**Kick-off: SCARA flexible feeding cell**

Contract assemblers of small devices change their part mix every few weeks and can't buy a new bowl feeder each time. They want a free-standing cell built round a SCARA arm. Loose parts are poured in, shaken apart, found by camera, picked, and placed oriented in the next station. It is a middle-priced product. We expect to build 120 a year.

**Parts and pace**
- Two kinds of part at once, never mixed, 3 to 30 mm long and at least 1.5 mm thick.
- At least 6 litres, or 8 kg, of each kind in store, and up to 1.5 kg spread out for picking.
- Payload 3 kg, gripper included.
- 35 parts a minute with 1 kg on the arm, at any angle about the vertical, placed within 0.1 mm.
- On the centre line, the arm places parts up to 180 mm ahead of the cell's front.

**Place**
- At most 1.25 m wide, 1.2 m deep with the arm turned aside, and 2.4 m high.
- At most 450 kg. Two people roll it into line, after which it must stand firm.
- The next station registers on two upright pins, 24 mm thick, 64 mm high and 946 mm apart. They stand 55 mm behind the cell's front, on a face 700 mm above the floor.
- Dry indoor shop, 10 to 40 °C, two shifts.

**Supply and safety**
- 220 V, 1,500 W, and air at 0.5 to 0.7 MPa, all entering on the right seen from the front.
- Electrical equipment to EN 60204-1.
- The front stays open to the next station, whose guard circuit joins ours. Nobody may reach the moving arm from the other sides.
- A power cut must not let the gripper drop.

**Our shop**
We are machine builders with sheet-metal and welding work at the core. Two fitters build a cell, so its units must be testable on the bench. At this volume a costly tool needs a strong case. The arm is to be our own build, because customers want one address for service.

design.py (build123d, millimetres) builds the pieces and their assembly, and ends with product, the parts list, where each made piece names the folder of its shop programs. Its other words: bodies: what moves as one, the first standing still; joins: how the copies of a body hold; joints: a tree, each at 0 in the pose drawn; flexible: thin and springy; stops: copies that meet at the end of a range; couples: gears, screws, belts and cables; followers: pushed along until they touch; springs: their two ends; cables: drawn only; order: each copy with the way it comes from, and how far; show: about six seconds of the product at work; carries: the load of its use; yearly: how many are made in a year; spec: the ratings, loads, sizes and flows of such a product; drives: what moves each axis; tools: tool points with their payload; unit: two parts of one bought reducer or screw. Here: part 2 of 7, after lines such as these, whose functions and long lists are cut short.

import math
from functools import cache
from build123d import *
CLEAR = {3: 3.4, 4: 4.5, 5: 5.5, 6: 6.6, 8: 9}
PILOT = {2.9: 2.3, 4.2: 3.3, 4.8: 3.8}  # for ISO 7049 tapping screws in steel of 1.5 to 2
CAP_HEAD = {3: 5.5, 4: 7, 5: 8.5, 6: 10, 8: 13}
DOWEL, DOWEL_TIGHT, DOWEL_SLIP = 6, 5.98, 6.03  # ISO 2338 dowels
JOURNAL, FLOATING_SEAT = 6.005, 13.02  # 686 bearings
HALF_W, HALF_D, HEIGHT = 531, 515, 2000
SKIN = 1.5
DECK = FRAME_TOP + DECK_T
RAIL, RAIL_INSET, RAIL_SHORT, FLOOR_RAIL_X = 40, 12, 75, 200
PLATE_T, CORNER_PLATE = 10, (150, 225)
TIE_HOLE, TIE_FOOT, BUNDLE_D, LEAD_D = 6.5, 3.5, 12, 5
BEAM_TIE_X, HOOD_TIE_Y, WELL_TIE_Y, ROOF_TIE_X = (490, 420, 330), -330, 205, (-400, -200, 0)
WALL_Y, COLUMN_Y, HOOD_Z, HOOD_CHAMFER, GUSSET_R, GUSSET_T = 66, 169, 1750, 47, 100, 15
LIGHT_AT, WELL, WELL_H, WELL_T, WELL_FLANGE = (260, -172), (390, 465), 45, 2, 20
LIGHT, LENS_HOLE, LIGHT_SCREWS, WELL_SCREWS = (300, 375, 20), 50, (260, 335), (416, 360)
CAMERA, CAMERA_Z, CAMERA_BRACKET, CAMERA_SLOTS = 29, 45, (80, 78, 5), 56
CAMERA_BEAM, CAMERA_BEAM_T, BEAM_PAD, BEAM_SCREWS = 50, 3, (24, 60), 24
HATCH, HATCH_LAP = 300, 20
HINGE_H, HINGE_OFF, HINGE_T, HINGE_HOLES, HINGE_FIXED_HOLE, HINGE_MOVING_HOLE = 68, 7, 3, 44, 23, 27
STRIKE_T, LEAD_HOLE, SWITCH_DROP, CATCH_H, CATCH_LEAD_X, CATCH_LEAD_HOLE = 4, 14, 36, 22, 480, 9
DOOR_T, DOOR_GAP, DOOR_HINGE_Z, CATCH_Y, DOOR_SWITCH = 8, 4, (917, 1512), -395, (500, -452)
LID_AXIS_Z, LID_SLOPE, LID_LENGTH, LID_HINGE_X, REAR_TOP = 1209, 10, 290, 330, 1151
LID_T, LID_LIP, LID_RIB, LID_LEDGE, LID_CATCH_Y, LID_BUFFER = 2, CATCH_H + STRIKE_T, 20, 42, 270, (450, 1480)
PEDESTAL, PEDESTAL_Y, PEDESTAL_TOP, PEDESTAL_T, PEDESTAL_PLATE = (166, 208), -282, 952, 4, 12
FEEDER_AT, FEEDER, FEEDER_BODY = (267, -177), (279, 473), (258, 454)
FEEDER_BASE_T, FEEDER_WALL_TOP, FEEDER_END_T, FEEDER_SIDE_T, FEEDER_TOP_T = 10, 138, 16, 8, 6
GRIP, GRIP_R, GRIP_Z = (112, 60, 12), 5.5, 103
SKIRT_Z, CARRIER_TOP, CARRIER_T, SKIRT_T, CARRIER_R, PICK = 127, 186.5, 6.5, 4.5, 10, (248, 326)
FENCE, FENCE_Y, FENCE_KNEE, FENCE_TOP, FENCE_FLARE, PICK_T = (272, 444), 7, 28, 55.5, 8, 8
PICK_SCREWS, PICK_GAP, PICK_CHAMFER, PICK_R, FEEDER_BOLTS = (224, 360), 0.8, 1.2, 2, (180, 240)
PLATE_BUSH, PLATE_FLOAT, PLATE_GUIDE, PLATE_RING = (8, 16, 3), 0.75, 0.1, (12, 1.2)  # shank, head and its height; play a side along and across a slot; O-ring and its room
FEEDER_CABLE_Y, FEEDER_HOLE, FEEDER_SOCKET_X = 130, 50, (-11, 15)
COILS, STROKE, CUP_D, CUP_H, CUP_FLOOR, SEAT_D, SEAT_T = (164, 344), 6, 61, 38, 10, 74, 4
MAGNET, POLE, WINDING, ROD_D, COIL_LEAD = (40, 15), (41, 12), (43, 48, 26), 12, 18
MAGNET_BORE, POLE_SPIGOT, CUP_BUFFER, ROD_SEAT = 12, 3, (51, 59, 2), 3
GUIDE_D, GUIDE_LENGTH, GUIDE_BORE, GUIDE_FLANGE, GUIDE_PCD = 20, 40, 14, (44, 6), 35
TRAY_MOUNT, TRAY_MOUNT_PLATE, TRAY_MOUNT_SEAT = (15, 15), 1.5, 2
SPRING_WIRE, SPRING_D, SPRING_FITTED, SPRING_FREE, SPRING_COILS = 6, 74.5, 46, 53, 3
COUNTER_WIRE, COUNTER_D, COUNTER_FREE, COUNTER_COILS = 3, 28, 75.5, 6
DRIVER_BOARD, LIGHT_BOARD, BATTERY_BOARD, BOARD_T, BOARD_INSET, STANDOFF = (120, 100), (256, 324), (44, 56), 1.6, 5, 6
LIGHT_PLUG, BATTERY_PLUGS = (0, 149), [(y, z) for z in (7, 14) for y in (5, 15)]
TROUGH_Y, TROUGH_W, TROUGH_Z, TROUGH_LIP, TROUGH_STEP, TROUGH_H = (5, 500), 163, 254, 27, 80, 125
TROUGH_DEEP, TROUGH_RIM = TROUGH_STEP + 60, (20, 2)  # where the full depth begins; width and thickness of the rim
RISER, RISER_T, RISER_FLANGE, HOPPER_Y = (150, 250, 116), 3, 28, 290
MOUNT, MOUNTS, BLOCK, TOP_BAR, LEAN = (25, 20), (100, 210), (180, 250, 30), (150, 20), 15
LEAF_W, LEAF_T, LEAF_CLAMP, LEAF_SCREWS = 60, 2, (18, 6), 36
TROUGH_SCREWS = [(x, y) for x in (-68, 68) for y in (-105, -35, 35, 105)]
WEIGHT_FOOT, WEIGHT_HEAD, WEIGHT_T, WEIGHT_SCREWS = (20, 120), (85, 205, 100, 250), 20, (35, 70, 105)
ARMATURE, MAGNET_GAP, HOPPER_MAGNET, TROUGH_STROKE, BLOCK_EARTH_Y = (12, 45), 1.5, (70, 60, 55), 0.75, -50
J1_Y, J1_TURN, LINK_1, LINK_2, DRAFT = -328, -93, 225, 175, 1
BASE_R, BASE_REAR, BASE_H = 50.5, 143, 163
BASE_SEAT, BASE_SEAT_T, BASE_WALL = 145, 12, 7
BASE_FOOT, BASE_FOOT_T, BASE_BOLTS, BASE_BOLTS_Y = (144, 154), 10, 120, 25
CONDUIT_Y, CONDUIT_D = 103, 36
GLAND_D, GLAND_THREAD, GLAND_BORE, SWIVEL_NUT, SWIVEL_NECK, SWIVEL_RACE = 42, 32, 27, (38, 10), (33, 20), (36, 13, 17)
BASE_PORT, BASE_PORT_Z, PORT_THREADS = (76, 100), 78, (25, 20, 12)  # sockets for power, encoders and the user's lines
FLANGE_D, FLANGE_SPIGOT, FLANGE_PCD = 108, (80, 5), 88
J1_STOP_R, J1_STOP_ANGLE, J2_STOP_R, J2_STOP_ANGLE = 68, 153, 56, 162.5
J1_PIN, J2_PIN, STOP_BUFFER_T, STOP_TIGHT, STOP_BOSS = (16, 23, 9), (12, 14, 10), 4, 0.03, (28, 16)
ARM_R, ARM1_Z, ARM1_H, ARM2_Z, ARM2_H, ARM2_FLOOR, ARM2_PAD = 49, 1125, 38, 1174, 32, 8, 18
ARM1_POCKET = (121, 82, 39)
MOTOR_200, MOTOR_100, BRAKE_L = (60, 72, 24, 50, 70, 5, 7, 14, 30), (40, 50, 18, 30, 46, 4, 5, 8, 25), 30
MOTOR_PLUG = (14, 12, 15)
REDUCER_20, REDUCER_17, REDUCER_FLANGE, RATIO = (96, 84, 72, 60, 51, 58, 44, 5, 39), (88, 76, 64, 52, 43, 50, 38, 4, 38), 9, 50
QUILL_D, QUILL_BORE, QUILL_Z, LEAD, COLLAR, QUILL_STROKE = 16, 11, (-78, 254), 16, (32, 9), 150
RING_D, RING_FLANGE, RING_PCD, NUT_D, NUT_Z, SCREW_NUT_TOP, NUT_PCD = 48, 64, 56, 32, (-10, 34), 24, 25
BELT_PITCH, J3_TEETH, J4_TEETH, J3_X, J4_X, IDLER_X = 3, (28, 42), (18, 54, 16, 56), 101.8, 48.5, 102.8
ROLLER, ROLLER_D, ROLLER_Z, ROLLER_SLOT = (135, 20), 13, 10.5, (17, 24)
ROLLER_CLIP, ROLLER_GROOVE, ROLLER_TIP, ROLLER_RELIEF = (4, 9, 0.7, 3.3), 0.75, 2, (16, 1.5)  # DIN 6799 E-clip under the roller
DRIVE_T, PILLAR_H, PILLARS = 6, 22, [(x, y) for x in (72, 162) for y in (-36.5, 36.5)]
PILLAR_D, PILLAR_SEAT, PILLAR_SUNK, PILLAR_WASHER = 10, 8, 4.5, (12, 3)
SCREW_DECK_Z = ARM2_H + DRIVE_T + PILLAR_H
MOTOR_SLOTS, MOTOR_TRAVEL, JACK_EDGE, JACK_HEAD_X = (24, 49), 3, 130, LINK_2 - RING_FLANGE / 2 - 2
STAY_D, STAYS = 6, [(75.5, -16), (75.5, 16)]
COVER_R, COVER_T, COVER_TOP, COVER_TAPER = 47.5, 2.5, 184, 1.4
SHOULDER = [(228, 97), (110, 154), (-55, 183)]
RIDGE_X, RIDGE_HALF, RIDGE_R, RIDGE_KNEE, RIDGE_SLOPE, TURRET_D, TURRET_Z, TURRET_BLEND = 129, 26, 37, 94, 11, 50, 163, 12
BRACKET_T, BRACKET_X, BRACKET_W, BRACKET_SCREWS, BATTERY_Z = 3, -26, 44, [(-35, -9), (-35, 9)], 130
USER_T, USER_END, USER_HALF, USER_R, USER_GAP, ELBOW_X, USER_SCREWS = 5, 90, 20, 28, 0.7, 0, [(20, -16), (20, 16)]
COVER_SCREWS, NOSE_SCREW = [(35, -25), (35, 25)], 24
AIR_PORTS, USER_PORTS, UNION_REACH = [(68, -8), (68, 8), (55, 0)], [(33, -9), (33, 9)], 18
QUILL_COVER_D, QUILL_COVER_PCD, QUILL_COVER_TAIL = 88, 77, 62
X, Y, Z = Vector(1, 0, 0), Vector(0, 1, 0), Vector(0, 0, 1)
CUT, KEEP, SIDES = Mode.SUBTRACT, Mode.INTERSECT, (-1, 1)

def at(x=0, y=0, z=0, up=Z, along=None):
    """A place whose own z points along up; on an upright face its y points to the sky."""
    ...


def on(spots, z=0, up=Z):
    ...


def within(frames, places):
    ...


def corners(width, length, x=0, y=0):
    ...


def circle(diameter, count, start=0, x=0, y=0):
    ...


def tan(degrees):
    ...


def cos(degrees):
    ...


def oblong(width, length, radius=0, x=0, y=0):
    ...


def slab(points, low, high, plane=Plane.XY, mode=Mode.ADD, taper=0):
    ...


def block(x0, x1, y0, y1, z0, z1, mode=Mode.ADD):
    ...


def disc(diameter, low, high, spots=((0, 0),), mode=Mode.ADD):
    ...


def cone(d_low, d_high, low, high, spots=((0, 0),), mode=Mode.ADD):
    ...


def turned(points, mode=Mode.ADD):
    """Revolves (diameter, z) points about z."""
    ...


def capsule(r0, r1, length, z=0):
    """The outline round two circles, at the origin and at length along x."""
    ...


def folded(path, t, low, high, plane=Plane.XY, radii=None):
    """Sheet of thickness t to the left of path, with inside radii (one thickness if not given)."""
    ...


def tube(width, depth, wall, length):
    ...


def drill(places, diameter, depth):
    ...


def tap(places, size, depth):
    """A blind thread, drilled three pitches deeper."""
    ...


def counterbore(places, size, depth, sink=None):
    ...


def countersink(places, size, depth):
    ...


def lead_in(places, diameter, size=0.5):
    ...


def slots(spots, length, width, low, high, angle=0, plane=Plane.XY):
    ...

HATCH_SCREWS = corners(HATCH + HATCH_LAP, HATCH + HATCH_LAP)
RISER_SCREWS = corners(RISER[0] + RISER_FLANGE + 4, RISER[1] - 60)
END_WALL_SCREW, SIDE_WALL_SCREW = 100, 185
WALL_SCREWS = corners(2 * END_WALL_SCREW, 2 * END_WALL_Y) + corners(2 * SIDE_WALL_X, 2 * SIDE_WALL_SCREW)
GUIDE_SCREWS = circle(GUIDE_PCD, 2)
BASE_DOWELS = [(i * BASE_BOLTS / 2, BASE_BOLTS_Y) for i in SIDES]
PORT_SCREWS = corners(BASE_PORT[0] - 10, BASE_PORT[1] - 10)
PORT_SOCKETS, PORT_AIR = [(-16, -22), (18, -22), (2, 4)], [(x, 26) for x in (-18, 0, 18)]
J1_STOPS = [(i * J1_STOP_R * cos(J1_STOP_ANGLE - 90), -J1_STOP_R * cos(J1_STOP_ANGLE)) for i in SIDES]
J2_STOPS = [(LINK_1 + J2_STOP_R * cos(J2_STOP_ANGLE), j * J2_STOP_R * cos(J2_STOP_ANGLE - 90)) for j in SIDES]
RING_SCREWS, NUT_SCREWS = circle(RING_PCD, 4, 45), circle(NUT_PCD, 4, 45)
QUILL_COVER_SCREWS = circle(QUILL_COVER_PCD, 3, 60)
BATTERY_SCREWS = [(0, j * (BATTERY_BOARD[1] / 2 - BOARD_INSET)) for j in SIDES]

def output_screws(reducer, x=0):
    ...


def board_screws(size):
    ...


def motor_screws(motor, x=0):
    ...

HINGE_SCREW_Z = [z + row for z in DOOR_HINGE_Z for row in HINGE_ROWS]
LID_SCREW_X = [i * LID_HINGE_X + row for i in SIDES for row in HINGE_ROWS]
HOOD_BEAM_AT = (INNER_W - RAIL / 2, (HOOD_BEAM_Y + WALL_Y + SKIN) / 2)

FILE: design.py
@cache
def make_camera_hatch():
    """Gives a hand its way to the lens rings and the camera's bracket."""
    with BuildPart() as hatch:
        slab(oblong(HATCH + 2 * HATCH_LAP, HATCH + 2 * HATCH_LAP, 10), 0, SKIN)
        drill(on(HATCH_SCREWS, SKIN), CLEAR[5], SKIN)
    return hatch.part


def make_lid():
    """From its underside, below the hinge line; a lip stiffens its free edge, and a rib the edge between the hinges."""
    t, rib = LID_T, LID_HINGE_X - HINGE_H / 2 - 3 * LID_T
    near, far = HINGE_OFF + 4 * t, LID_LENGTH - 4 * t
    half = [(rib + 2 * t, near), (rib + 2 * t, HINGE_OFF), (HALF_W, HINGE_OFF), (HALF_W, far)]
    with BuildPart() as lid:
        slab(half + [(-x, y) for x, y in half[::-1]], 0, t)
        folded([(LID_LENGTH, -LID_LIP), (LID_LENGTH, t), (far, t)], t, -HALF_W + 5, HALF_W - 5, Plane.YZ)
        folded([(near, t), (HINGE_OFF, t), (HINGE_OFF, -LID_RIB)], t, -rib, rib, Plane.YZ)
        drill(on([(x, HINGE_MOVING_HOLE) for x in LID_SCREW_X], t), CLEAR[5], t)
        drill([at(0, LID_CATCH_Y, t)], CLEAR[4], t)
        slots([(0, LID_CATCH_Y - 45)], 100, 25, 0, t)  # finger hole
    return lid.part


CAMERA_BEAM_AT = (LIGHT_AT[1] + CAMERA / 2 + CAMERA_BRACKET[2] + CAMERA_BEAM / 2, HOOD_Z + SKIN + RAIL + PLATE_T + CAMERA_BEAM / 2)
CAMERA_RISE = HOOD_Z + SKIN + WELL_H + CAMERA_Z + 21 - CAMERA_BEAM_AT[1]
PAD_SCREWS = circle(BEAM_SCREWS, 2, 90)


@cache
def make_light_well():
    """From the middle of its top face."""
    (w, d), t = WELL, WELL_T
    with BuildPart() as well:
        hat = [(w / 2 + WELL_FLANGE + 2, t - WELL_H), (w / 2, t - WELL_H), (w / 2, 0)]
        folded(hat + [(-x, z) for x, z in hat[::-1]], t, -d / 2 + 3 * t, d / 2 - 3 * t, Plane.XZ)
        folded([(d / 2, 0.5 - WELL_H), (d / 2, 0), (-d / 2, 0), (-d / 2, 0.5 - WELL_H)], t, -w / 2 + 3 * t, w / 2 - 3 * t, Plane.YZ)
        drill([at()], LENS_HOLE, t)
        drill([at(0, LIGHT[1] / 2 - 30)], 2 * LEAD_HOLE, t)
        drill(on(corners(*LIGHT_SCREWS)), CLEAR[4], t)
        drill([at(0, WELL_TIE_Y)], TIE_HOLE, t)
        drill(on(corners(*WELL_SCREWS), t - WELL_H), PILOT[4.2], t)
    return well.part


@cache
def make_beam_pad():
    """Is welded on a hood beam and tapped afterwards."""
    with BuildPart() as pad:
        slab(oblong(*BEAM_PAD, 3), 0, PLATE_T)
        drill(on(PAD_SCREWS, PLATE_T), 6, PLATE_T)
    return pad.part


def make_camera_beam():
    """Spans the hood from beam to beam, clear of the light wells, and carries both cameras. Its screws go in through the upper wall."""
    half, t, ends = CAMERA_BEAM / 2, CAMERA_BEAM_T, [(y, i * HOOD_BEAM_AT[0]) for i in SIDES for _, y in PAD_SCREWS]
    with BuildPart() as beam:
        tube(CAMERA_BEAM, CAMERA_BEAM, t, 2 * HOOD_BEAM_AT[0] + BEAM_PAD[0])
        drill([at(y, -half, x, -Y) for y, x in ends], CLEAR[6], t)
        drill([at(y, half, x, Y) for y, x in ends], CAP_HEAD[6] + 1, t)
        drill([at(-half, 0, i * LIGHT_AT[0] + j * CAMERA_SLOTS / 2, -X) for i in SIDES for j in SIDES], 5, t)
        drill([at(0, half, i * x, Y) for i in SIDES for x in BEAM_TIE_X], TIE_HOLE, t)
    return beam.part


@cache
def make_camera_bracket():
    """From the middle of the beam's front face; its slots set the camera's height."""
    w, h, t = CAMERA_BRACKET
    with BuildPart() as bracket:
        slab(oblong(w, h, 5, 0, (h - CAMERA_BEAM) / 2), 0, t)
        slots(circle(CAMERA_SLOTS, 2), CLEAR[5] + 8, CLEAR[5], 0, t, 90)
        drill(on([(i * 10, CAMERA_RISE) for i in SIDES], t), CLEAR[3], t)
    return bracket.part


DOOR_EDGE = WALL_Y - 2 * HINGE_OFF
STRIKE_Z = (DECK + 14, HOOD_Z - 14)


@cache
def make_door():
    front, low, high = -HALF_D + 3, DECK + DOOR_GAP, HOOD_Z - DOOR_GAP
    with BuildPart() as door:
        slab([(front, low, 20), (DOOR_EDGE, low), (DOOR_EDGE, high, GUSSET_R - 10), (front, high, 20)], 0, DOOR_T)
        drill(on([(WALL_Y - HINGE_OFF - HINGE_MOVING_HOLE, z) for z in HINGE_SCREW_Z], DOOR_T), CLEAR[6], DOOR_T)
        drill(on([(CATCH_Y, z) for z in STRIKE_Z] + [(DOOR_SWITCH[1], HOOD_Z - SWITCH_DROP)], DOOR_T), CLEAR[4], DOOR_T)
    return door.part


@cache
def make_strike_plate():
    with BuildPart() as plate:
        slab(oblong(20, 18, 2), -STRIKE_T, 0)
        drill([at()], 4, STRIKE_T)
    return plate.part


# ---------------------------------------------------------------- Tray feeders

WALL_H = FEEDER_WALL_TOP - FEEDER_BASE_T
CAP_Z = FEEDER_BASE_T + CUP_H + CUP_BUFFER[2] + STROKE
CAP_H = FEEDER_BASE_T + SEAT_T + SPRING_FITTED - CAP_Z + 6
ROD_Z, TRAY_MOUNT_Z = CAP_Z + CAP_H - ROD_SEAT, CARRIER_TOP - CARRIER_T + TRAY_MOUNT_SEAT - TRAY_MOUNT[1]
ROD_LENGTH, GUIDE_Z = TRAY_MOUNT_Z - ROD_Z, FEEDER_WALL_TOP - GUIDE_LENGTH
ROD_BUFFER_H, COUNTER_FITTED = GUIDE_Z - 1 - STROKE - CAP_Z - CAP_H, FEEDER_WALL_TOP - GUIDE_FLANGE[1] - CAP_Z - CAP_H
LIGHT_LEAD_Y = LIGHT_BOARD[1] / 2 + 14
BACKLIGHT_SCREWS = corners(178, 246) + circle(178, 2) + [(-22, LIGHT_PLUG[1])]


def make_feeder_base():
    with BuildPart() as base:
        slab(oblong(FEEDER_BODY[0] + 8, FEEDER_BODY[1] + 8, 5), 0, FEEDER_BASE_T)
        drill(on(corners(*FEEDER_BOLTS), FEEDER_BASE_T), 8, FEEDER_BASE_T)
        for x, size in zip(FEEDER_SOCKET_X, (20, 12)):
            drill([at(x, FEEDER_CABLE_Y, FEEDER_BASE_T)], size, FEEDER_BASE_T)
        drill(on(board_screws(DRIVER_BOARD), FEEDER_BASE_T), 3, FEEDER_BASE_T)
        countersink(on(WALL_SCREWS, 0, -Z), 4, FEEDER_BASE_T)
        countersink(on(corners(*COILS), 0, -Z), 6, FEEDER_BASE_T)
    return base.part


@cache
def make_feeder_end_wall():
    """From the lower edge of its outer face."""
    w, h, deep = GRIP
    with BuildPart() as wall:
        block(-FEEDER_BODY[0] / 2, FEEDER_BODY[0] / 2, 0, WALL_H, -FEEDER_END_T, 0)
        slab(oblong(w, h, GRIP_R, 0, GRIP_Z - FEEDER_BASE_T), -deep, 0, mode=CUT)
        tap([at(i * END_WALL_SCREW, y, -FEEDER_END_T / 2, up) for i in SIDES for y, up in ((0, -Y), (WALL_H, Y))], 4, 12)
    return wall.part


@cache
def make_feeder_side_wall():
    half = FEEDER_BODY[1] / 2 - FEEDER_END_T - 0.2
    with BuildPart() as wall:
        block(-half, half, 0, WALL_H, -FEEDER_SIDE_T, 0)
        tap([at(i * SIDE_WALL_SCREW, y, -FEEDER_SIDE_T / 2, up) for i in SIDES for y, up in ((0, -Y), (WALL_H, Y))], 4, 12)
    return wall.part


def make_feeder_top():
    t = FEEDER_TOP_T
    with BuildPart() as top:
        slab(oblong(FEEDER_BODY[0] + 3, FEEDER_BODY[1], 5), 0, t)
        countersink(on(WALL_SCREWS, t), 4, t)
        drill(on(corners(*COILS), t), GUIDE_D, t)
        drill(within(on(corners(*COILS), t), on(GUIDE_SCREWS)), CLEAR[4], t)
        drill(on(BACKLIGHT_SCREWS, t), 3, t)
        drill([at(0, LIGHT_LEAD_Y, t)], LEAD_HOLE, t)
    return top.part


@cache
def make_coil_cup():
    bore, seat = WINDING[1] + 2, MAGNET[0] + 0.1
    with BuildPart() as cup:
        turned([(0, 0), (SEAT_D, 0), (SEAT_D, SEAT_T), (CUP_D, SEAT_T), (CUP_D, CUP_H - 1), (CUP_D - 2, CUP_H), (bore + 1, CUP_H), (bore, CUP_H - 0.5),
                (bore, CUP_FLOOR), (seat, CUP_FLOOR), (seat, CUP_FLOOR - 1), (0, CUP_FLOOR - 1)])
        disc(CLEAR[6], 0, CUP_FLOOR, mode=CUT)
    return cup.part


@cache
def make_pole_piece():
    """From the face on the magnet, whose bore centres its spigot; one stainless screw clamps pole, magnet and cup to the base."""
    (d, h), spigot = POLE, MAGNET_BORE - 0.1
    with BuildPart() as pole:
        turned([(0, -POLE_SPIGOT), (spigot - 1, -POLE_SPIGOT), (spigot, 0.5 - POLE_SPIGOT), (spigot, 0), (d, 0), (d, h - 0.5), (d - 1, h), (0, h)])
        disc(6, -POLE_SPIGOT, h, mode=CUT)
    return pole.part


@cache
def make_coil_cap():
    """From the face that the winding is glued to. The winding touches nothing: it has 1 mm to the pole and 1 mm to the cup."""
    spigot, seat = WINDING[0] - 0.1, CAP_H - 6
    with BuildPart() as cap:
        turned([(0, -3), (spigot - 1, -3), (spigot, -2.5), (spigot, 0), (CUP_D, 0), (CUP_D, seat), (SEAT_D, seat), (SEAT_D, CAP_H), (0, CAP_H)])
        counterbore([at(0, 0, -3, -Z)], 5, CAP_H + 3)
        drill([at(0, 0, CAP_H)], ROD_D + 0.05, ROD_SEAT)
        drill([at(COIL_LEAD, 0, CAP_H)], 4.5, CAP_H + 3)
    return cap.part


@cache
def make_push_rod():
    d = ROD_D - 0.05
    with BuildPart() as rod:
        turned([(0, 0), (d - 1, 0), (d, 0.5), (d, ROD_LENGTH - 0.5), (d - 1, ROD_LENGTH), (0, ROD_LENGTH)])
        tap([at(up=-Z)], 5, 13)
        tap([at(z=ROD_LENGTH)], 4, 12)
    return rod.part


@cache
def make_rod_guide():
    """From the face under the top plate. Both bushes of a push rod sit in its one bore, and nothing else guides the plunger."""
    (flange, t), spigot = GUIDE_FLANGE, GUIDE_D - 0.03
    with BuildPart() as guide:
        turned([(0, -GUIDE_LENGTH), (GUIDE_D - 1, -GUIDE_LENGTH), (GUIDE_D, 0.5 - GUIDE_LENGTH), (GUIDE_D, -t), (flange, -t), (flange, 0),
                (spigot, 0), (spigot, FEEDER_TOP_T - 0.5), (spigot - 1, FEEDER_TOP_T), (0, FEEDER_TOP_T)])
        disc(GUIDE_BORE, -GUIDE_LENGTH, FEEDER_TOP_T, mode=CUT)
        drill(on(GUIDE_SCREWS), 4, t)
    return guide.part


@cache
def make_tray_spring():
    with BuildPart() as spring:
        disc(SPRING_D, 0, SPRING_FITTED)
        disc(SPRING_D - 2 * SPRING_WIRE, 0, SPRING_FITTED, mode=CUT)
    return spring.part


@cache
def make_counter_spring():
    with BuildPart() as spring:
        disc(COUNTER_D, 0, COUNTER_FITTED)
        disc(COUNTER_D - 2 * COUNTER_WIRE, 0, COUNTER_FITTED, mode=CUT)
    return spring.part


CARRIER_H = CARRIER_TOP - SKIRT_Z


def carrier_hollow():
    with BuildPart() as hollow:
        slab(oblong(FEEDER[0] - 2 * SKIRT_T, FEEDER[1] - 2 * SKIRT_T, CARRIER_R - SKIRT_T), 0, CARRIER_H - CARRIER_T, taper=1.2 * DRAFT)
        fillet(hollow.edges().group_by(Axis.Z)[-1], 3)
    return hollow.part


def cast_carrier(stock=0):
    """The carrier as cast, from the rim of its skirt, with stock on its top."""
    with BuildPart() as carrier:
        slab(oblong(*FEEDER, CARRIER_R), 0, CARRIER_H + stock, taper=DRAFT)
        add(carrier_hollow(), mode=CUT)
        slab(oblong(*PICK, CARRIER_R), CARRIER_H - CARRIER_T, CARRIER_H + stock, mode=CUT, taper=-2 * DRAFT)
    return carrier.part


def make_carrier():
    with BuildPart() as carrier:
        add(cast_carrier())
        drill(on(corners(*COILS), CARRIER_H - CARRIER_T, -Z), TRAY_MOUNT[0] + 0.5, TRAY_MOUNT_SEAT)
        countersink(on(corners(*COILS), CARRIER_H), 4, CARRIER_T)
        drill(on(corners(*PICK_SCREWS, 0, FENCE_Y), CARRIER_H), 4, CARRIER_T)
    return carrier.part


def make_fence():
    with BuildPart() as fence:
        for across, along, plane in ((FENCE[0], FENCE[1], Plane.XZ), (FENCE[1], FENCE[0], Plane.YZ)):
            side = [(across / 2, 0), (across / 2, FENCE_KNEE), (across / 2 + FENCE_FLARE, FENCE_TOP - 0.5)]
            folded([(-u, z) for u, z in side[::-1]] + side, SKIN, -along / 2 + 3 * SKIN, along / 2 - 3 * SKIN, plane)
            for i in SIDES:
                foot = plane.origin + plane.x_dir * (i * across / 2) + Z * FENCE_KNEE
                rise = plane.x_dir * (i * FENCE_FLARE) + Z * (FENCE_TOP - 0.5 - FENCE_KNEE)
                flare = Plane(foot, x_dir=Z.cross(plane.x_dir * i), z_dir=Z.cross(plane.x_dir * i).cross(rise))
                low, high = along / 2 - SKIN - 0.5, along / 2 - SKIN - 1 + FENCE_FLARE
                slab([(-low, 2), (low, 2), (high, rise.length), (-high, rise.length)], -SKIN, 0, flare)
        slab(oblong(*PICK, CARRIER_R, 0, -FENCE_Y), 0, SKIN, mode=CUT)
        drill(on(corners(*PICK_SCREWS), SKIN), CLEAR[4], SKIN)
    return fence.part


@cache
def make_fence_clip():
    """Wraps a corner of the fence, and is plug-welded through its four holes."""
    with BuildPart() as clip:
        folded([(-SKIN, 17), (-SKIN, -SKIN), (17, -SKIN)], SKIN, 0, 22)
        drill([place for z in (6, 16) for place in (at(11, -SKIN, z, -Y), at(-SKIN, 11, z, -X))], 4.5, SKIN)
    return clip.part


def make_pick_plate():
    """Its lower edge is chamfered to clear the fence's bends, so that no washer fits between the two. Slots that point to its middle keep it centred as it grows."""
    with BuildPart() as plate:
        slab(oblong(*[side - 2 * (SKIN + PICK_GAP) for side in FENCE], PICK_R), 0, PICK_T)
        chamfer(plate.edges().group_by(Axis.Z)[0], PICK_CHAMFER)
        for x, y in corners(*PICK_SCREWS):
            slots([(x, y)], PLATE_BUSH[0] + 2 * PLATE_FLOAT, PLATE_BUSH[0] + 2 * PLATE_GUIDE, 0, PICK_T, math.degrees(math.atan2(y, x)))
        drill(on(corners(*PICK_SCREWS), PICK_T), PLATE_BUSH[1] + 2 * PLATE_FLOAT, PLATE_BUSH[2] + PLATE_RING[1])
    return plate.part


@cache
def make_plate_bush():
    """Clamps the fence to the carrier. Its head holds the pick plate down through an O-ring, so that the plate can grow by 30 K."""
    shank, head, h = PLATE_BUSH
    with BuildPart() as bush:
        turned([(0, 0), (shank - 0.6, 0), (shank, 0.3), (shank, PICK_T - h), (head, PICK_T - h), (head, PICK_T), (0, PICK_T)])
        countersink([at(z=PICK_T)], 4, PICK_T)
    return bush.part


def board(size, screws):
    slab(oblong(*size), 0, BOARD_T)
    drill(on(screws, BOARD_T), 3.2, BOARD_T)


def make_driver_board():
    with BuildPart() as pcb:
        board(DRIVER_BOARD, board_screws(DRIVER_BOARD))
    return pcb.part


def make_backlight_board():
    with BuildPart() as pcb:
        board(LIGHT_BOARD, BACKLIGHT_SCREWS)
    return pcb.part


def make_battery_board():
    with BuildPart() as pcb:
        board(BATTERY_BOARD, BATTERY_SCREWS)
    return pcb.part


# ---------------------------------------------------------------- Hoppers

BLOCK_Z = RISER[2] + MOUNT[1] + BLOCK[2] / 2
BAR_Z = TROUGH_Z - TOP_BAR[1] / 2
TROUGH_LENGTH = TROUGH_Y[1] - TROUGH_Y[0]
BAR_Y = (BAR_Z - BLOCK_Z) * tan(LEAN)
LEAF_ROWS = (3, (BAR_Z - BLOCK_Z) / cos(LEAN))
ARMATURE_Y, ARMATURE_SCREWS = -10, [(i * 15, 0) for i in SIDES]
MAGNET_Y = ARMATURE_Y + ARMATURE[0] / 2 + MAGNET_GAP + HOPPER_MAGNET[1] / 2
MAGNET_SCREWS = corners(HOPPER_MAGNET[0] + 20, HOPPER_MAGNET[1] - 24)
LEAF_SEATS = [Pos(0, j * BLOCK[1] / 2) * Rot(-LEAN, 0, 0) * at(up=j * Y) for j in SIDES]


def leaf_screws(row, z=0):
    return on([(i * LEAF_SCREWS / 2, row) for i in SIDES], z)


def leaning_bar(width, height):
    """A bar along y with both ends sawn to the lean of the leaf springs."""
    half, shift = BLOCK[1] / 2, height / 2 * tan(LEAN)
    slab([(-half - shift, -height / 2), (half - shift, -height / 2), (half + shift, height / 2), (-half + shift, height / 2)], -width / 2, width / 2, Plane.YZ)


def make_riser():
    (w, d, h), t = RISER, RISER_T
    with BuildPart() as riser:
        hat = [(w / 2 + RISER_FLANGE, t), (w / 2, t), (w / 2, h)]
        folded(hat + [(-x, z) for x, z in hat[::-1]], t, -d / 2, d / 2, Plane.XZ)
        drill(on(RISER_SCREWS, t) + on(corners(*MOUNTS), h), CLEAR[6], t)
    return riser.part


def make_hopper_block():
    with BuildPart() as mass:
        leaning_bar(BLOCK[0], BLOCK[2])
        tap(within(LEAF_SEATS, leaf_screws(LEAF_ROWS[0])), 6, 15)
        tap(on(corners(*MOUNTS), -BLOCK[2] / 2, -Z), 6, 12)
        tap(on([(x, MAGNET_Y + y) for x, y in MAGNET_SCREWS], BLOCK[2] / 2), 6, 12)
        tap([at(0, BLOCK_EARTH_Y, BLOCK[2] / 2)], 5, 9)
        tap([at(i * BLOCK[0] / 2, y, 0, i * X) for i in SIDES for y in WEIGHT_SCREWS], 8, 22)
    return mass.part


@cache
def make_counterweight():
    """Rises beside the trough's deep end, and so brings the centre of the reaction mass onto the drive line through the trough's: the unit doesn't pitch."""
    (toe, heel), (front, rear, low, high), half = WEIGHT_FOOT, WEIGHT_HEAD, BLOCK[2] / 2
    with BuildPart() as weight:
        slab([(toe, -half, 5), (heel, -half, 5), (heel, half, 10), (rear, low, 10), (rear, high, 10), (front, high, 10), (front, low, 10), (toe, half, 10)], 0, WEIGHT_T)
        drill(on([(y, 0) for y in WEIGHT_SCREWS], WEIGHT_T), CLEAR[8], WEIGHT_T)
    return weight.part


def make_top_bar():
    h = TOP_BAR[1]
    with BuildPart() as bar:
        leaning_bar(*TOP_BAR)
        tap(within(LEAF_SEATS, leaf_screws(0)), 6, 15)
        counterbore(on([(x, ARMATURE_Y - BAR_Y) for x, _ in ARMATURE_SCREWS], h / 2), 6, h)
        drill(on(TROUGH_SCREWS, h / 2), 5, h)
    return bar.part


@cache
def make_leaf_spring():
    edge = LEAF_CLAMP[0] / 2
    with BuildPart() as leaf:
        block(-LEAF_W / 2, LEAF_W / 2, LEAF_ROWS[0] - edge, LEAF_ROWS[1] + edge - 1, 0, LEAF_T)
        drill([place for row in LEAF_ROWS for place in leaf_screws(row, LEAF_T)], CLEAR[6], LEAF_T)
    return leaf.part


@cache
def make_leaf_clamp():
    h, t = LEAF_CLAMP
    with BuildPart() as clamp:
        slab(oblong(LEAF_W, h - 2, 2), 0, t)
        drill(leaf_screws(0, t), CLEAR[6], t)
    return clamp.part


def make_trough():
    """From the middle of its lip; it is screwed to the top bar close to both walls."""
    half = TROUGH_W / 2
    with BuildPart() as trough:
        folded([(-half, TROUGH_H), (-half, 0), (half, 0), (half, TROUGH_H)], SKIN, SKIN - TROUGH_LENGTH, 0, Plane.XZ)
        slab([(0, TROUGH_LIP), (TROUGH_STEP, TROUGH_STEP), (TROUGH_STEP + 30, TROUGH_STEP), (TROUGH_DEEP, TROUGH_H), (0, TROUGH_H)], -half, half, Plane.YZ, CUT)
        drill(on([(x, y + HOPPER_Y + BAR_Y - TROUGH_Y[0]) for x, y in TROUGH_SCREWS], SKIN), CLEAR[5], SKIN)
    return trough.part


def make_trough_end():
    """Is seam-welded to the floor and both walls."""
    half = TROUGH_W / 2
    with BuildPart() as end:
        slab([(-half, 0, 2 * SKIN), (half, 0, 2 * SKIN), (half, TROUGH_H), (-half, TROUGH_H)], 0, SKIN)
    return end.part


def make_trough_rim():
    """A closed frame, welded on the walls and the end, which keeps them from flapping."""
    (w, t), length = TROUGH_RIM, TROUGH_LENGTH - TROUGH_DEEP
    with BuildPart() as rim:
        slab(oblong(TROUGH_W, length, 1), 0, t)
        slab(oblong(TROUGH_W - 2 * w, length - 2 * w, w), 0, t, mode=CUT)
    return rim.part


def make_trough_bridge():
    with BuildPart() as bridge:
        block(-TROUGH_W / 2, TROUGH_W / 2, 0, 24, 0, 4)
    return bridge.part


# ---------------------------------------------------------------- Arm

PORT_Y = BASE_REAR - 3.5
FLANGE_H = BASE_H - BASE_SEAT


def floor_of(casting):
    """The lowest level face above a casting's underside."""
    return casting.faces().filter_by(Plane.XY).sort_by(Axis.Z)[1]


def pin_seats(places, pin):
    drill(places, pin[0] - STOP_TIGHT, pin[1])


def base_section(inset, z):
    """Round in front and square behind."""
    r = BASE_R - inset
    with BuildSketch(Plane.XY.offset(z)) as sketch:
        with BuildLine():
            ThreePointArc((-r, 0), (0, -r), (r, 0))
            FilletPolyline((r, 0), (r, BASE_REAR - inset), (-r, BASE_REAR - inset), (-r, 0), radius=14 - inset)
        make_face()
    return sketch.sketch


def base_hollow(stock=0):
    with BuildPart() as hollow:
        extrude(base_section(BASE_WALL - stock * tan(DRAFT), -stock), amount=BASE_SEAT - BASE_SEAT_T + stock, taper=DRAFT)
        fillet(hollow.edges().group_by(Axis.Z)[-1], 3)
        slab(oblong(70, 58, 10, 0, CONDUIT_Y - 1), BASE_SEAT - BASE_SEAT_T - 1, BASE_H - 9, taper=2 * DRAFT)
        fillet(hollow.edges().group_by(Axis.Z)[-1], 3)
    return hollow.part


def cast_base(stock=0):
    """The base as cast, open below, with stock on its foot, its top and the flange's seat."""
    grown = stock * tan(DRAFT)
    with BuildPart() as base:
        body = extrude(base_section(-grown, -stock), amount=BASE_H + 2 * stock, taper=DRAFT)
        slab(oblong(2 * BASE_FOOT[0], 2 * BASE_FOOT[1]), -stock, BASE_FOOT_T)
        fillet(floor_of(base).inner_wires()[0].edges(), 3)
        with BuildPart(mode=KEEP):
            add(body)
            slab(oblong(BASE_FOOT[0] + 2 * grown, BASE_FOOT[1] + 2 * grown, 10 + grown, 0, BASE_BOLTS_Y), -stock, 2 * BASE_FOOT_T, taper=DRAFT)
        add(base_hollow(stock), mode=CUT)
        if stock:
            turned([(0, BASE_SEAT + stock), (FLANGE_D - 2 * stock, BASE_SEAT + stock, 3), (FLANGE_D - stock, BASE_H + stock), (0, BASE_H + stock)], CUT)
            cone(FLANGE_SPIGOT[0] - 3 * stock, FLANGE_SPIGOT[0] - 2 * stock, BASE_SEAT - BASE_SEAT_T, BASE_SEAT + stock, mode=CUT)
    return base.part

def make_arm_base():
    port = at(0, PORT_Y, BASE_PORT_Z, Y)
    with BuildPart() as base:
        add(cast_base())
        disc(FLANGE_D + 1, BASE_SEAT, BASE_H, mode=CUT)
        drill([at(0, 0, BASE_SEAT)], FLANGE_SPIGOT[0], BASE_SEAT_T + 1)
        lead_in([at(0, 0, BASE_SEAT)], FLANGE_SPIGOT[0])
        tap(on(circle(FLANGE_PCD, 6, 30), BASE_SEAT), 4, 8.5)
        pin_seats(on(J1_STOPS, BASE_H), J1_PIN)
        drill([at(0, CONDUIT_Y, BASE_H)], 32, 10)
        drill(on(corners(BASE_BOLTS, BASE_BOLTS, 0, BASE_BOLTS_Y), BASE_FOOT_T), CLEAR[8], BASE_FOOT_T)
        drill(on(BASE_DOWELS, BASE_FOOT_T), DOWEL_SLIP, BASE_FOOT_T)
        slab(oblong(BASE_PORT[0] + 2, BASE_PORT[1] + 2, 6), 0, 4, Plane(port), CUT)
        slab(oblong(BASE_PORT[0] - 18, BASE_PORT[1] - 26, 6), -8, 0, Plane(port), CUT)
        drill(within([port], on(PORT_SCREWS)), 3, 8)
    return base.part


def make_connector_plate():
    with BuildPart() as plate:
        slab(oblong(*BASE_PORT, 6), 0, 4)
        drill(on(PORT_SCREWS, 4), CLEAR[3], 4)
        for spot, size in zip(PORT_SOCKETS, PORT_THREADS):
            drill([at(*spot, 4)], size, 4)
        drill(on(PORT_AIR, 4), 12, 4)
    return plate.part


def seal_seat(reducer):
    """Diameter and depth of the step round a reducer's pilot that holds its O-ring."""
    return reducer[3] + 4, 1.2


def make_j1_flange():
    """From the face that lies on the base."""
    (spigot, low), pilot, (seal, deep) = FLANGE_SPIGOT, REDUCER_20[3], seal_seat(REDUCER_20)
    spigot, (motor_seal, _) = spigot - 0.03, seal_seat(MOTOR_200)
    with BuildPart() as flange:
        turned([(motor_seal, -low), (spigot - 1, -low), (spigot, 0.5 - low), (spigot, 0), (FLANGE_D - 11, 0), (FLANGE_D, 7), (FLANGE_D, FLANGE_H - 1),
                (FLANGE_D - 2, FLANGE_H), (seal, FLANGE_H), (seal, FLANGE_H - deep), (pilot, FLANGE_H - deep), (pilot, FLANGE_H - 4), (MOTOR_200[3], FLANGE_H - 4),
                (MOTOR_200[3], deep - low), (motor_seal, deep - low)])
        counterbore(on(circle(FLANGE_PCD, 6, 30), FLANGE_H), 4, FLANGE_H)
        tap(on(circle(REDUCER_20[1], 6), FLANGE_H), 5, 10)
        tap(on(motor_screws(MOTOR_200), -low, -Z), 5, 10)
    return flange.part


J1_SEAT = PEDESTAL_TOP + BASE_H + REDUCER_20[8] - ARM1_Z
J2_SEAT = ARM2_Z - REDUCER_17[8] - ARM1_Z


def first_link_hollows(stock=0):
    """Two pockets with a rib between them and, as cast, the recess for the J1 reducer."""
    (x, length, width), grown = ARM1_POCKET, stock * tan(2)
    with BuildPart() as hollows:
        for j in SIDES:
            slab(oblong(length + 2 * grown, width + 2 * grown, 10 + grown, x, j * (width / 2 + 3)), -stock, ARM1_H - 6, taper=2)
        fillet(hollows.edges().group_by(Axis.Z)[-1], 3)
        if stock:
            turned([(0, -stock), (REDUCER_20[2], -stock), (REDUCER_20[2] - 2, J1_SEAT - 2 - stock, 3), (0, J1_SEAT - 2 - stock)])
    return hollows.part


def cast_first_link(stock=0):
    """Open below between its two hubs; stock lies in both recesses and on both faces."""
    with BuildPart() as link:
        extrude(capsule(ARM_R + stock * tan(DRAFT), ARM_R + stock * tan(DRAFT), LINK_1, -stock), amount=ARM1_H + 2 * stock, taper=DRAFT)
        add(first_link_hollows(stock), mode=CUT)
        if stock:
            cone(REDUCER_17[2] - 2, REDUCER_17[2], J2_SEAT + 2 + stock, ARM1_H + stock, [(LINK_1, 0)], CUT)
            fillet(link.edges().filter_by_position(Axis.Z, J2_SEAT + 1.9 + stock, J2_SEAT + 2.1 + stock).filter_by(GeomType.CIRCLE), 3)
    return link.part


def make_first_link():
    with BuildPart() as link:
        add(cast_first_link())
        for reducer, mouth, deep in ((REDUCER_20, at(up=-Z), J1_SEAT), (REDUCER_17, at(LINK_1, 0, ARM1_H), ARM1_H - J2_SEAT)):
            drill([mouth], reducer[2] + 4, deep - 2)
            drill([mouth], reducer[5], deep)
            lead_in([mouth], reducer[2] + 4, 1)
        counterbore(on(output_screws(REDUCER_20), ARM1_H), 5, ARM1_H - J1_SEAT)
        counterbore(on(output_screws(REDUCER_17, LINK_1), 0, -Z), 4, J2_SEAT)
        pin_seats([at(J1_STOP_R, 0, 0, -Z)], J1_PIN)
        pin_seats(on(J2_STOPS, ARM1_H), J2_PIN)
    return link.part


def cast_second_link(stock=0):
    """A tray with a pad for the J2 motor, bosses for the pillars and the stop pin, and stock on pad, bosses, rim and underside."""
    inner = ARM_R - 6
    with BuildPart() as link:
        extrude(capsule(ARM_R + stock * tan(DRAFT), ARM_R + stock * tan(DRAFT), LINK_2, -stock), amount=ARM2_H + 2 * stock, taper=DRAFT)
        extrude(capsule(inner, inner, LINK_2, ARM2_FLOOR), amount=ARM2_H + stock - ARM2_FLOOR, taper=-DRAFT, mode=CUT)
        slab(oblong(70, 50, 8, -10), ARM2_FLOOR, ARM2_PAD + stock, taper=2)
        cone(STOP_BOSS[0], STOP_BOSS[0] - 1, ARM2_FLOOR, STOP_BOSS[1] + stock, [(J2_STOP_R, 0)])
        for x, y in PILLARS:
            plane, reach = Plane((x, y, ARM2_FLOOR), x_dir=(0, y, 0)), inner + 3 - abs(y)
            slab([(-6.5, -6.5, 6), (reach, -6.5), (reach, 6.5), (-6.5, 6.5, 6)], 0, ARM2_H + stock - ARM2_FLOOR, plane, taper=DRAFT)
        extrude(capsule(ARM_R + stock * tan(DRAFT), ARM_R + stock * tan(DRAFT), LINK_2, -stock), amount=ARM2_H + 2 * stock, taper=DRAFT, mode=KEEP)
        rim = floor_of(link).outer_wire().order_edges()
        nooks = [a @ 1 for a, b in zip(rim, rim[1:] + rim[:1]) if (a % 1).get_angle(b % 0) > 10]
        fillet([edge for edge in link.edges() if edge.bounding_box().size.Z > 5 and min(map(edge.distance_to, nooks)) < 0.01], 3)
        fillet(floor_of(link).edges(), 2)
    return link.part


def make_second_link():
    (seal, deep), under, quill = seal_seat(REDUCER_17), at(up=-Z), at(LINK_2, up=-Z)
    with BuildPart() as link:
        add(cast_second_link())
        drill([under], MOTOR_100[3], ARM2_PAD)
        drill([under], REDUCER_17[3], 4)
        drill([under], seal, deep)
        drill([quill], RING_D, ARM2_FLOOR)
        lead_in([quill], RING_D)
        lead_in([at(0, 0, ARM2_PAD)], MOTOR_100[3])
        drill([at(IDLER_X, 0, ARM2_FLOOR)], FLOATING_SEAT, 5)  # 686 bearing
        lead_in([at(IDLER_X, 0, ARM2_FLOOR)], FLOATING_SEAT)
        drill([at(IDLER_X, 0, ARM2_FLOOR)], 10, 6)
        drill([at(ROLLER[0], sum(ROLLER_SLOT) / 2, ARM2_FLOOR)], *ROLLER_RELIEF)  # room for the tension post's tip
        tap(on(motor_screws(MOTOR_100), ARM2_PAD) + on(BRACKET_SCREWS, ARM2_PAD), 4, 8)
        drill(on(PILLARS, ARM2_H), PILLAR_SEAT, PILLAR_SUNK)
        tap(on(PILLARS, ARM2_H), 4, PILLAR_SUNK + 12)
        tap(on(circle(REDUCER_17[1], 6), 0, -Z), 4, 9)
        drill(within([quill], on(RING_SCREWS + QUILL_COVER_SCREWS)), 3, ARM2_FLOOR + 2)
        pin_seats([at(J2_STOP_R, up=-Z)], J2_PIN)
    return link.part


def drive_outline(rear, front, half):
    block(rear, front, -half, half, 0, DRIVE_T)
    disc(2 * half, 0, DRIVE_T, [(front, 0)])
    drill(on(PILLARS, DRIVE_T), PILLAR_SEAT, DRIVE_T)


def make_drive_plate():
    """Carries the J4 motor plate, the tension roller and the idler's upper bearing, and centres the cover."""
    with BuildPart() as plate:
        drive_outline(J4_X - 24, LINK_2, COVER_R - COVER_T - 0.8)
        drill([at(LINK_2, 0, DRIVE_T)], 36, DRIVE_T)
        drill([at(J4_X, 0, DRIVE_T)], MOTOR_100[3], DRIVE_T)
        drill(on(corners(*MOTOR_SLOTS, J4_X), DRIVE_T), 4, DRIVE_T)
        slots([(ROLLER[0], sum(ROLLER_SLOT) / 2)], ROLLER_SLOT[1] - ROLLER_SLOT[0] + CLEAR[4], CLEAR[4], 0, DRIVE_T, 90)
        drill([at(IDLER_X, up=-Z)], FLOATING_SEAT, 5.2)  # 686 bearing
        drill([at(IDLER_X, up=-Z)], 10, DRIVE_T)
    return plate.part


@cache
def make_deck_pillar():
    """From its lower shoulder; its spigots locate the drive plate and the screw deck on the link, and so keep both nuts on one axis."""
    d, low, high = PILLAR_SEAT - 0.01, 0.5 - DRIVE_T - PILLAR_SUNK, PILLAR_H + DRIVE_T - 0.5
    with BuildPart() as pillar:
        turned([(0, low), (d - 1, low), (d, low + 0.5), (d, 0), (PILLAR_D, 0), (PILLAR_D, PILLAR_H), (d, PILLAR_H), (d, high - 0.5), (d - 1, high), (0, high)])
        disc(CLEAR[4], low, high, mode=CUT)
    return pillar.part


def make_screw_deck():
    """Carries the screw nut's ring, the J3 motor plate and the cover's stays."""
    with BuildPart() as deck:
        drive_outline(PILLARS[0][0] - 7, LINK_2 - 7, COVER_R - COVER_T - 1.6)
        drill(on(STAYS, DRIVE_T), CLEAR[3], DRIVE_T)
        slab(oblong(44, 56, 6, J4_X), 0, DRIVE_T, mode=CUT)
        slab(oblong(9, 18, 2, JACK_HEAD_X - 0.5), 0, DRIVE_T, mode=CUT)  # room for the jack screw's head and its spanner
        drill([at(LINK_2, 0, DRIVE_T)], RING_D, DRIVE_T)
        lead_in([at(LINK_2, 0, DRIVE_T)], RING_D)
        drill([at(J3_X, 0, DRIVE_T)], 35, DRIVE_T)
        drill(on([(LINK_2 + x, y) for x, y in RING_SCREWS], DRIVE_T), 3, DRIVE_T)
        drill(on(corners(*MOTOR_SLOTS, J3_X), DRIVE_T), 4, DRIVE_T)
    return deck.part


@cache
def make_motor_plate():
    """From the axis of the J3 or J4 motor; slides in its slots to tension the belt."""
    front, rear = JACK_EDGE - J3_X, -21
    with BuildPart() as plate:
        slab(oblong(front - rear, MOTOR_SLOTS[1] + 12, 3, (front + rear) / 2), 0, DRIVE_T)
        drill([at(0, 0, DRIVE_T)], MOTOR_100[3], DRIVE_T)
        drill(on(motor_screws(MOTOR_100), DRIVE_T), 4, DRIVE_T)
        slots(corners(*MOTOR_SLOTS), CLEAR[4] + MOTOR_TRAVEL, CLEAR[4], 0, DRIVE_T)
        tap([at(front, 0, DRIVE_T / 2, X)], 3, 8)
    return plate.part


IDLER_Z, IDLER_TOP, IDLER_COLLAR = ARM2_FLOOR - 5, ARM2_H + 5, 7
FLAT = 0.7


def make_idler_shaft():
    """From its lower end; both pulleys sit on the flat."""
    top, collar, seat = IDLER_TOP - IDLER_Z, IDLER_COLLAR, ARM2_H - IDLER_Z
    with BuildPart() as shaft:
        turned([(0, 0), (5.4, 0), (JOURNAL, 0.3), (JOURNAL, 5), (8, 5), (8, 5.5), (10, 5.5), (10, collar), (7.98, collar), (7.98, seat), (JOURNAL, seat), (JOURNAL, top - 0.3), (5.4, top), (0, top)])
        block(4 - FLAT, 6, -6, 6, collar, seat, CUT)
    return shaft.part


def make_tension_post():
    """From the roller's underside; two bearings, between its shoulder and an E-clip, press on the back of the spline belt."""
    top, tip, groove = ARM2_H - ROLLER_Z, -ROLLER_TIP, ROLLER_CLIP[0]
    with BuildPart() as post:
        turned([(0, tip), (5.4, tip), (JOURNAL, tip + 0.3), (JOURNAL, 10), (8, 10), (8, 10.5), (11, 10.5), (11, top - 0.3), (10.4, top), (0, top)])
        turned([(groove, -ROLLER_GROOVE), (8, -ROLLER_GROOVE), (8, 0), (groove, 0)], CUT)
        tap([at(z=top)], 4, 7)
    return post.part


BRACKET_TOP = COVER_TOP - COVER_T
STAY_LENGTH = BRACKET_TOP - BRACKET_T - SCREW_DECK_Z - DRIVE_T
NOSE = Pos(RIDGE_KNEE, 0, BRACKET_TOP) * Rot(0, RIDGE_SLOPE, 0)


def user_outline(gap, low, high):
    half, end = USER_HALF + gap, USER_END + gap
    slab([(ELBOW_X, -half), (end, -half, 5 + gap), (end, half, 5 + gap), (ELBOW_X, half)], low, high)
    disc(2 * (USER_R + gap), low, high, [(ELBOW_X, 0)])


def make_cover_bracket():
    """Carries the user plate with the whole harness; the cover is screwed to its ears and its nose."""
    t, tip, (ear_x, ear_y) = BRACKET_T, (NOSE * Pos(NOSE_SCREW + 6, 0)).position, COVER_SCREWS[1]
    with BuildPart() as bracket:
        folded([(tip.X, tip.Z), (RIDGE_KNEE, BRACKET_TOP), (BRACKET_X, BRACKET_TOP), (BRACKET_X, ARM2_PAD + t), (BRACKET_X - 14.5, ARM2_PAD + t)],
               t, -BRACKET_W / 2, BRACKET_W / 2, Plane.XZ)
        chamfer(bracket.edges().filter_by(Axis.Z).group_by(Axis.X)[0], 8)
        slab(oblong(14, 2 * ear_y + 10, 4, ear_x), BRACKET_TOP - t, BRACKET_TOP)
        drill([at(ELBOW_X, 0, BRACKET_TOP)], GLAND_BORE + 2, t)
        drill(on(AIR_PORTS + USER_PORTS, BRACKET_TOP), 13, t)
        drill(on(USER_SCREWS + COVER_SCREWS, BRACKET_TOP) + [NOSE * Pos(NOSE_SCREW, 0)], 3, t)
        drill(on(STAYS, BRACKET_TOP), CLEAR[3], t)
        drill(on(BRACKET_SCREWS, ARM2_PAD + t), CLEAR[4], t)
        drill([at(BRACKET_X + t, 0, BATTERY_Z + z, X) for _, z in BATTERY_SCREWS], 3, t)
    return bracket.part


def make_cover_stay():
    """Ties the free end of the cover bracket to the screw deck."""
    with BuildPart() as stay:
        disc(STAY_D, 0, STAY_LENGTH)
        tap([at(up=-Z), at(z=STAY_LENGTH)], 3, 11)
    return stay.part


def cover_form(inset):
    """The cover as a solid: tapered walls under an arched shoulder, a ridge behind and a turret round the quill."""
    r, low, top = COVER_R - inset, ARM2_H - inset, COVER_TOP - inset
    with BuildPart() as form:
        extrude(capsule(r, r, LINK_2, low), amount=COVER_TOP + 5 - low, taper=COVER_TAPER)
        with BuildSketch(Plane.XZ) as sky:
            with BuildLine():
                arch = ThreePointArc(*[(x, z - 1.1 * inset) for x, z in SHOULDER])
                Polyline(arch @ 1, (SHOULDER[2][0], 2 * COVER_TOP), (SHOULDER[0][0], 2 * COVER_TOP), arch @ 0)
            make_face()
        extrude(sky.sketch, amount=2 * COVER_R, both=True, mode=CUT)
        fillet(form.faces().sort_by(Axis.Z)[-1].edges(), 6 - inset)
        add(ridge_form(inset))
        turned_at = [(LINK_2, 0)]
        cone(TURRET_D + 3 - 2 * inset, TURRET_D - 2 * inset, SHOULDER[0][1] - 10, TURRET_Z - inset, turned_at)
        fillet(form.edges().filter_by(GeomType.CIRCLE).filter_by_position(Axis.Z, TURRET_Z - inset - 0.1, TURRET_Z - inset + 0.1), 3.5 - inset)
        turret = form.faces().filter_by(GeomType.CONE).sort_by_distance((LINK_2 + TURRET_D / 2, 0, TURRET_Z - 15))[0]
        fillet([edge for edge in turret.edges() if edge.geom_type == GeomType.BSPLINE], TURRET_BLEND + inset)
    return form.part


def ridge_form(inset):
    wider = (COVER_TOP - SHOULDER[0][1]) * tan(DRAFT) - inset
    r, half, front, top = RIDGE_R + wider, RIDGE_HALF + wider, RIDGE_X + wider, COVER_TOP - inset
    with BuildPart() as ridge:
        with BuildSketch(Plane.XY.offset(SHOULDER[0][1])) as plan:
            add(capsule(r, half, front + half))
            with Locations((front + half, 0)):
                Rectangle(2 * half, 2 * r, mode=CUT)
            fillet(plan.vertices().group_by(Axis.X)[-1], 7 - inset)
        extrude(amount=top - SHOULDER[0][1], taper=DRAFT)
        nose = top - (front - RIDGE_KNEE) * tan(RIDGE_SLOPE)
        slab([(RIDGE_KNEE, top), (front, nose), (front, top)], -r, r, Plane.XZ, CUT)
        fillet(ridge.edges().filter_by_position(Axis.Z, nose - 1, top + 1).filter_by(lambda e: abs(e.tangent_at(0.5).Y) < 0.99 or abs(e.center().X - RIDGE_KNEE) > 1), 3.5 - inset)
    return ridge.part


def cover_hollow():
    """The cover's inside, with the quill's hole and an opening that passes over the user plate and the elbow, up the conduit."""
    nose = (NOSE * Pos(NOSE_SCREW, 0, COVER_T / 2)).position
    with BuildPart() as hollow:
        add(cover_form(COVER_T))
        disc(COLLAR[0] + 5, TURRET_Z - 2 * COVER_T, TURRET_Z, [(LINK_2, 0)])
        user_outline(USER_GAP, BRACKET_TOP - 1, COVER_TOP)
        disc(CLEAR[3], BRACKET_TOP - 1, COVER_TOP, COVER_SCREWS)
        disc(4, nose.Z - COVER_T, nose.Z + COVER_T, [(nose.X, 0)])
    return hollow.part


def make_arm_cover():
    with BuildPart() as cover:
        add(cover_form(0))
        add(cover_hollow(), mode=CUT)
    return cover.part


def make_user_plate():
    with BuildPart() as plate:
        user_outline(0, 0, USER_T)
        drill([at(ELBOW_X, 0, USER_T)], GLAND_THREAD, USER_T)
        drill(on(USER_PORTS + AIR_PORTS, USER_T), 12, USER_T)
        drill(on(USER_SCREWS + STAYS, USER_T), CLEAR[3], USER_T)
    return plate.part


def make_quill_cover():
    """From the link's underside, z downward."""
    d, end = QUILL_COVER_D, NUT_Z[1] - 0.5
    with BuildPart() as cover:
        turned([(0, 0), (d, 0), (d, 10, 2), (72, 13.5), (50, 21, 8), (45, end, 1.5), (0, end)])
        slab(oblong(QUILL_COVER_TAIL, 52, 10, -QUILL_COVER_TAIL / 2), 0, 8)
        turned([(0, 0), (RING_FLANGE + 2, 0), (RING_FLANGE + 2, 8), (RING_D + 2, 15), (NUT_D + 8, 20), (NUT_D + 8, end - 2.5), (NUT_D + 2, end - 2.5), (NUT_D + 2, end), (0, end)], CUT)
        slab(oblong(14, 44, 5, 11 - QUILL_COVER_TAIL), 0, 5.5, mode=CUT)
        counterbore(on(QUILL_COVER_SCREWS, 15), 3, 15, 9)
    return cover.part


# ---------------------------------------------------------------- Bought drive parts

def motor_section(motor, low, high):
    """A square servo body with fluted corners, which leave a way to the flange screws."""
    side, size = motor[0], motor[5]
    slab(oblong(side, side, side / 5), low, high)
    disc(CAP_HEAD[size] + 2.5, low, high, motor_screws(motor), CUT)


@cache
def make_motor_case(motor):
    """From the flange's face; the shaft points along z."""
    side, length, _, pilot, _, size, flange, shaft, _ = motor
    with BuildPart() as case:
        motor_section(motor, -length, -flange)
        slab(oblong(side, side, side / 7.5 if side > 50 else 2), -flange, 0)
        disc(pilot - 0.02, 0, 2.5)
        block(-7, 7, side / 2, side / 2 + 7, -length + 2, -length + 14)  # power socket
        block(-5, 5, side / 2 + 1, side / 2 + 7, -length + 4, -length + 12, CUT)
        disc(0.55 * side + 0.6, -length + 7.5, -flange - 4.5, mode=CUT)
        disc(shaft + 0.05, -length, 2.5, mode=CUT)
        drill(on(motor_screws(motor)), CLEAR[size], flange)
    return case.part


@cache
def make_motor_rotor(motor):
    side, length, _, _, _, _, flange, shaft, out = motor
    with BuildPart() as rotor:
        turned([(0, -length), (shaft - 0.01, -length), (shaft - 0.01, out - 0.5), (shaft - 1, out), (0, out)])
        disc(0.55 * side, -length + 7.6, -flange - 4.6)
        block(shaft / 2 - FLAT, shaft, -shaft, shaft, 5, out, CUT)
        drill([at(0, 0, out)], 3 if shaft < 10 else 5, 11)
    return rotor.part


@cache
def make_motor_encoder(motor):
    side, length = motor[0], motor[2]
    with BuildPart() as encoder:
        motor_section(motor, -length, 0)
        block(-6, 6, side / 2, side / 2 + 6, -length + 2, -length + 12)  # signal socket
    return encoder.part


def make_motor_plug():
    """An angled power plug, from the socket's face; its cable leaves at the side."""
    with BuildPart() as plug:
        slab(oblong(*MOTOR_PLUG[:2], 1.5), 0, MOTOR_PLUG[2])
        block(-5, 5, -4, 4, -5.5, 0)
    return plug.part


def make_motor_brake():
    with BuildPart() as brake:
        motor_section(MOTOR_100, -BRAKE_L, 0)
        disc(MOTOR_100[7] + 4, -BRAKE_L, 0, mode=CUT)
    return brake.part
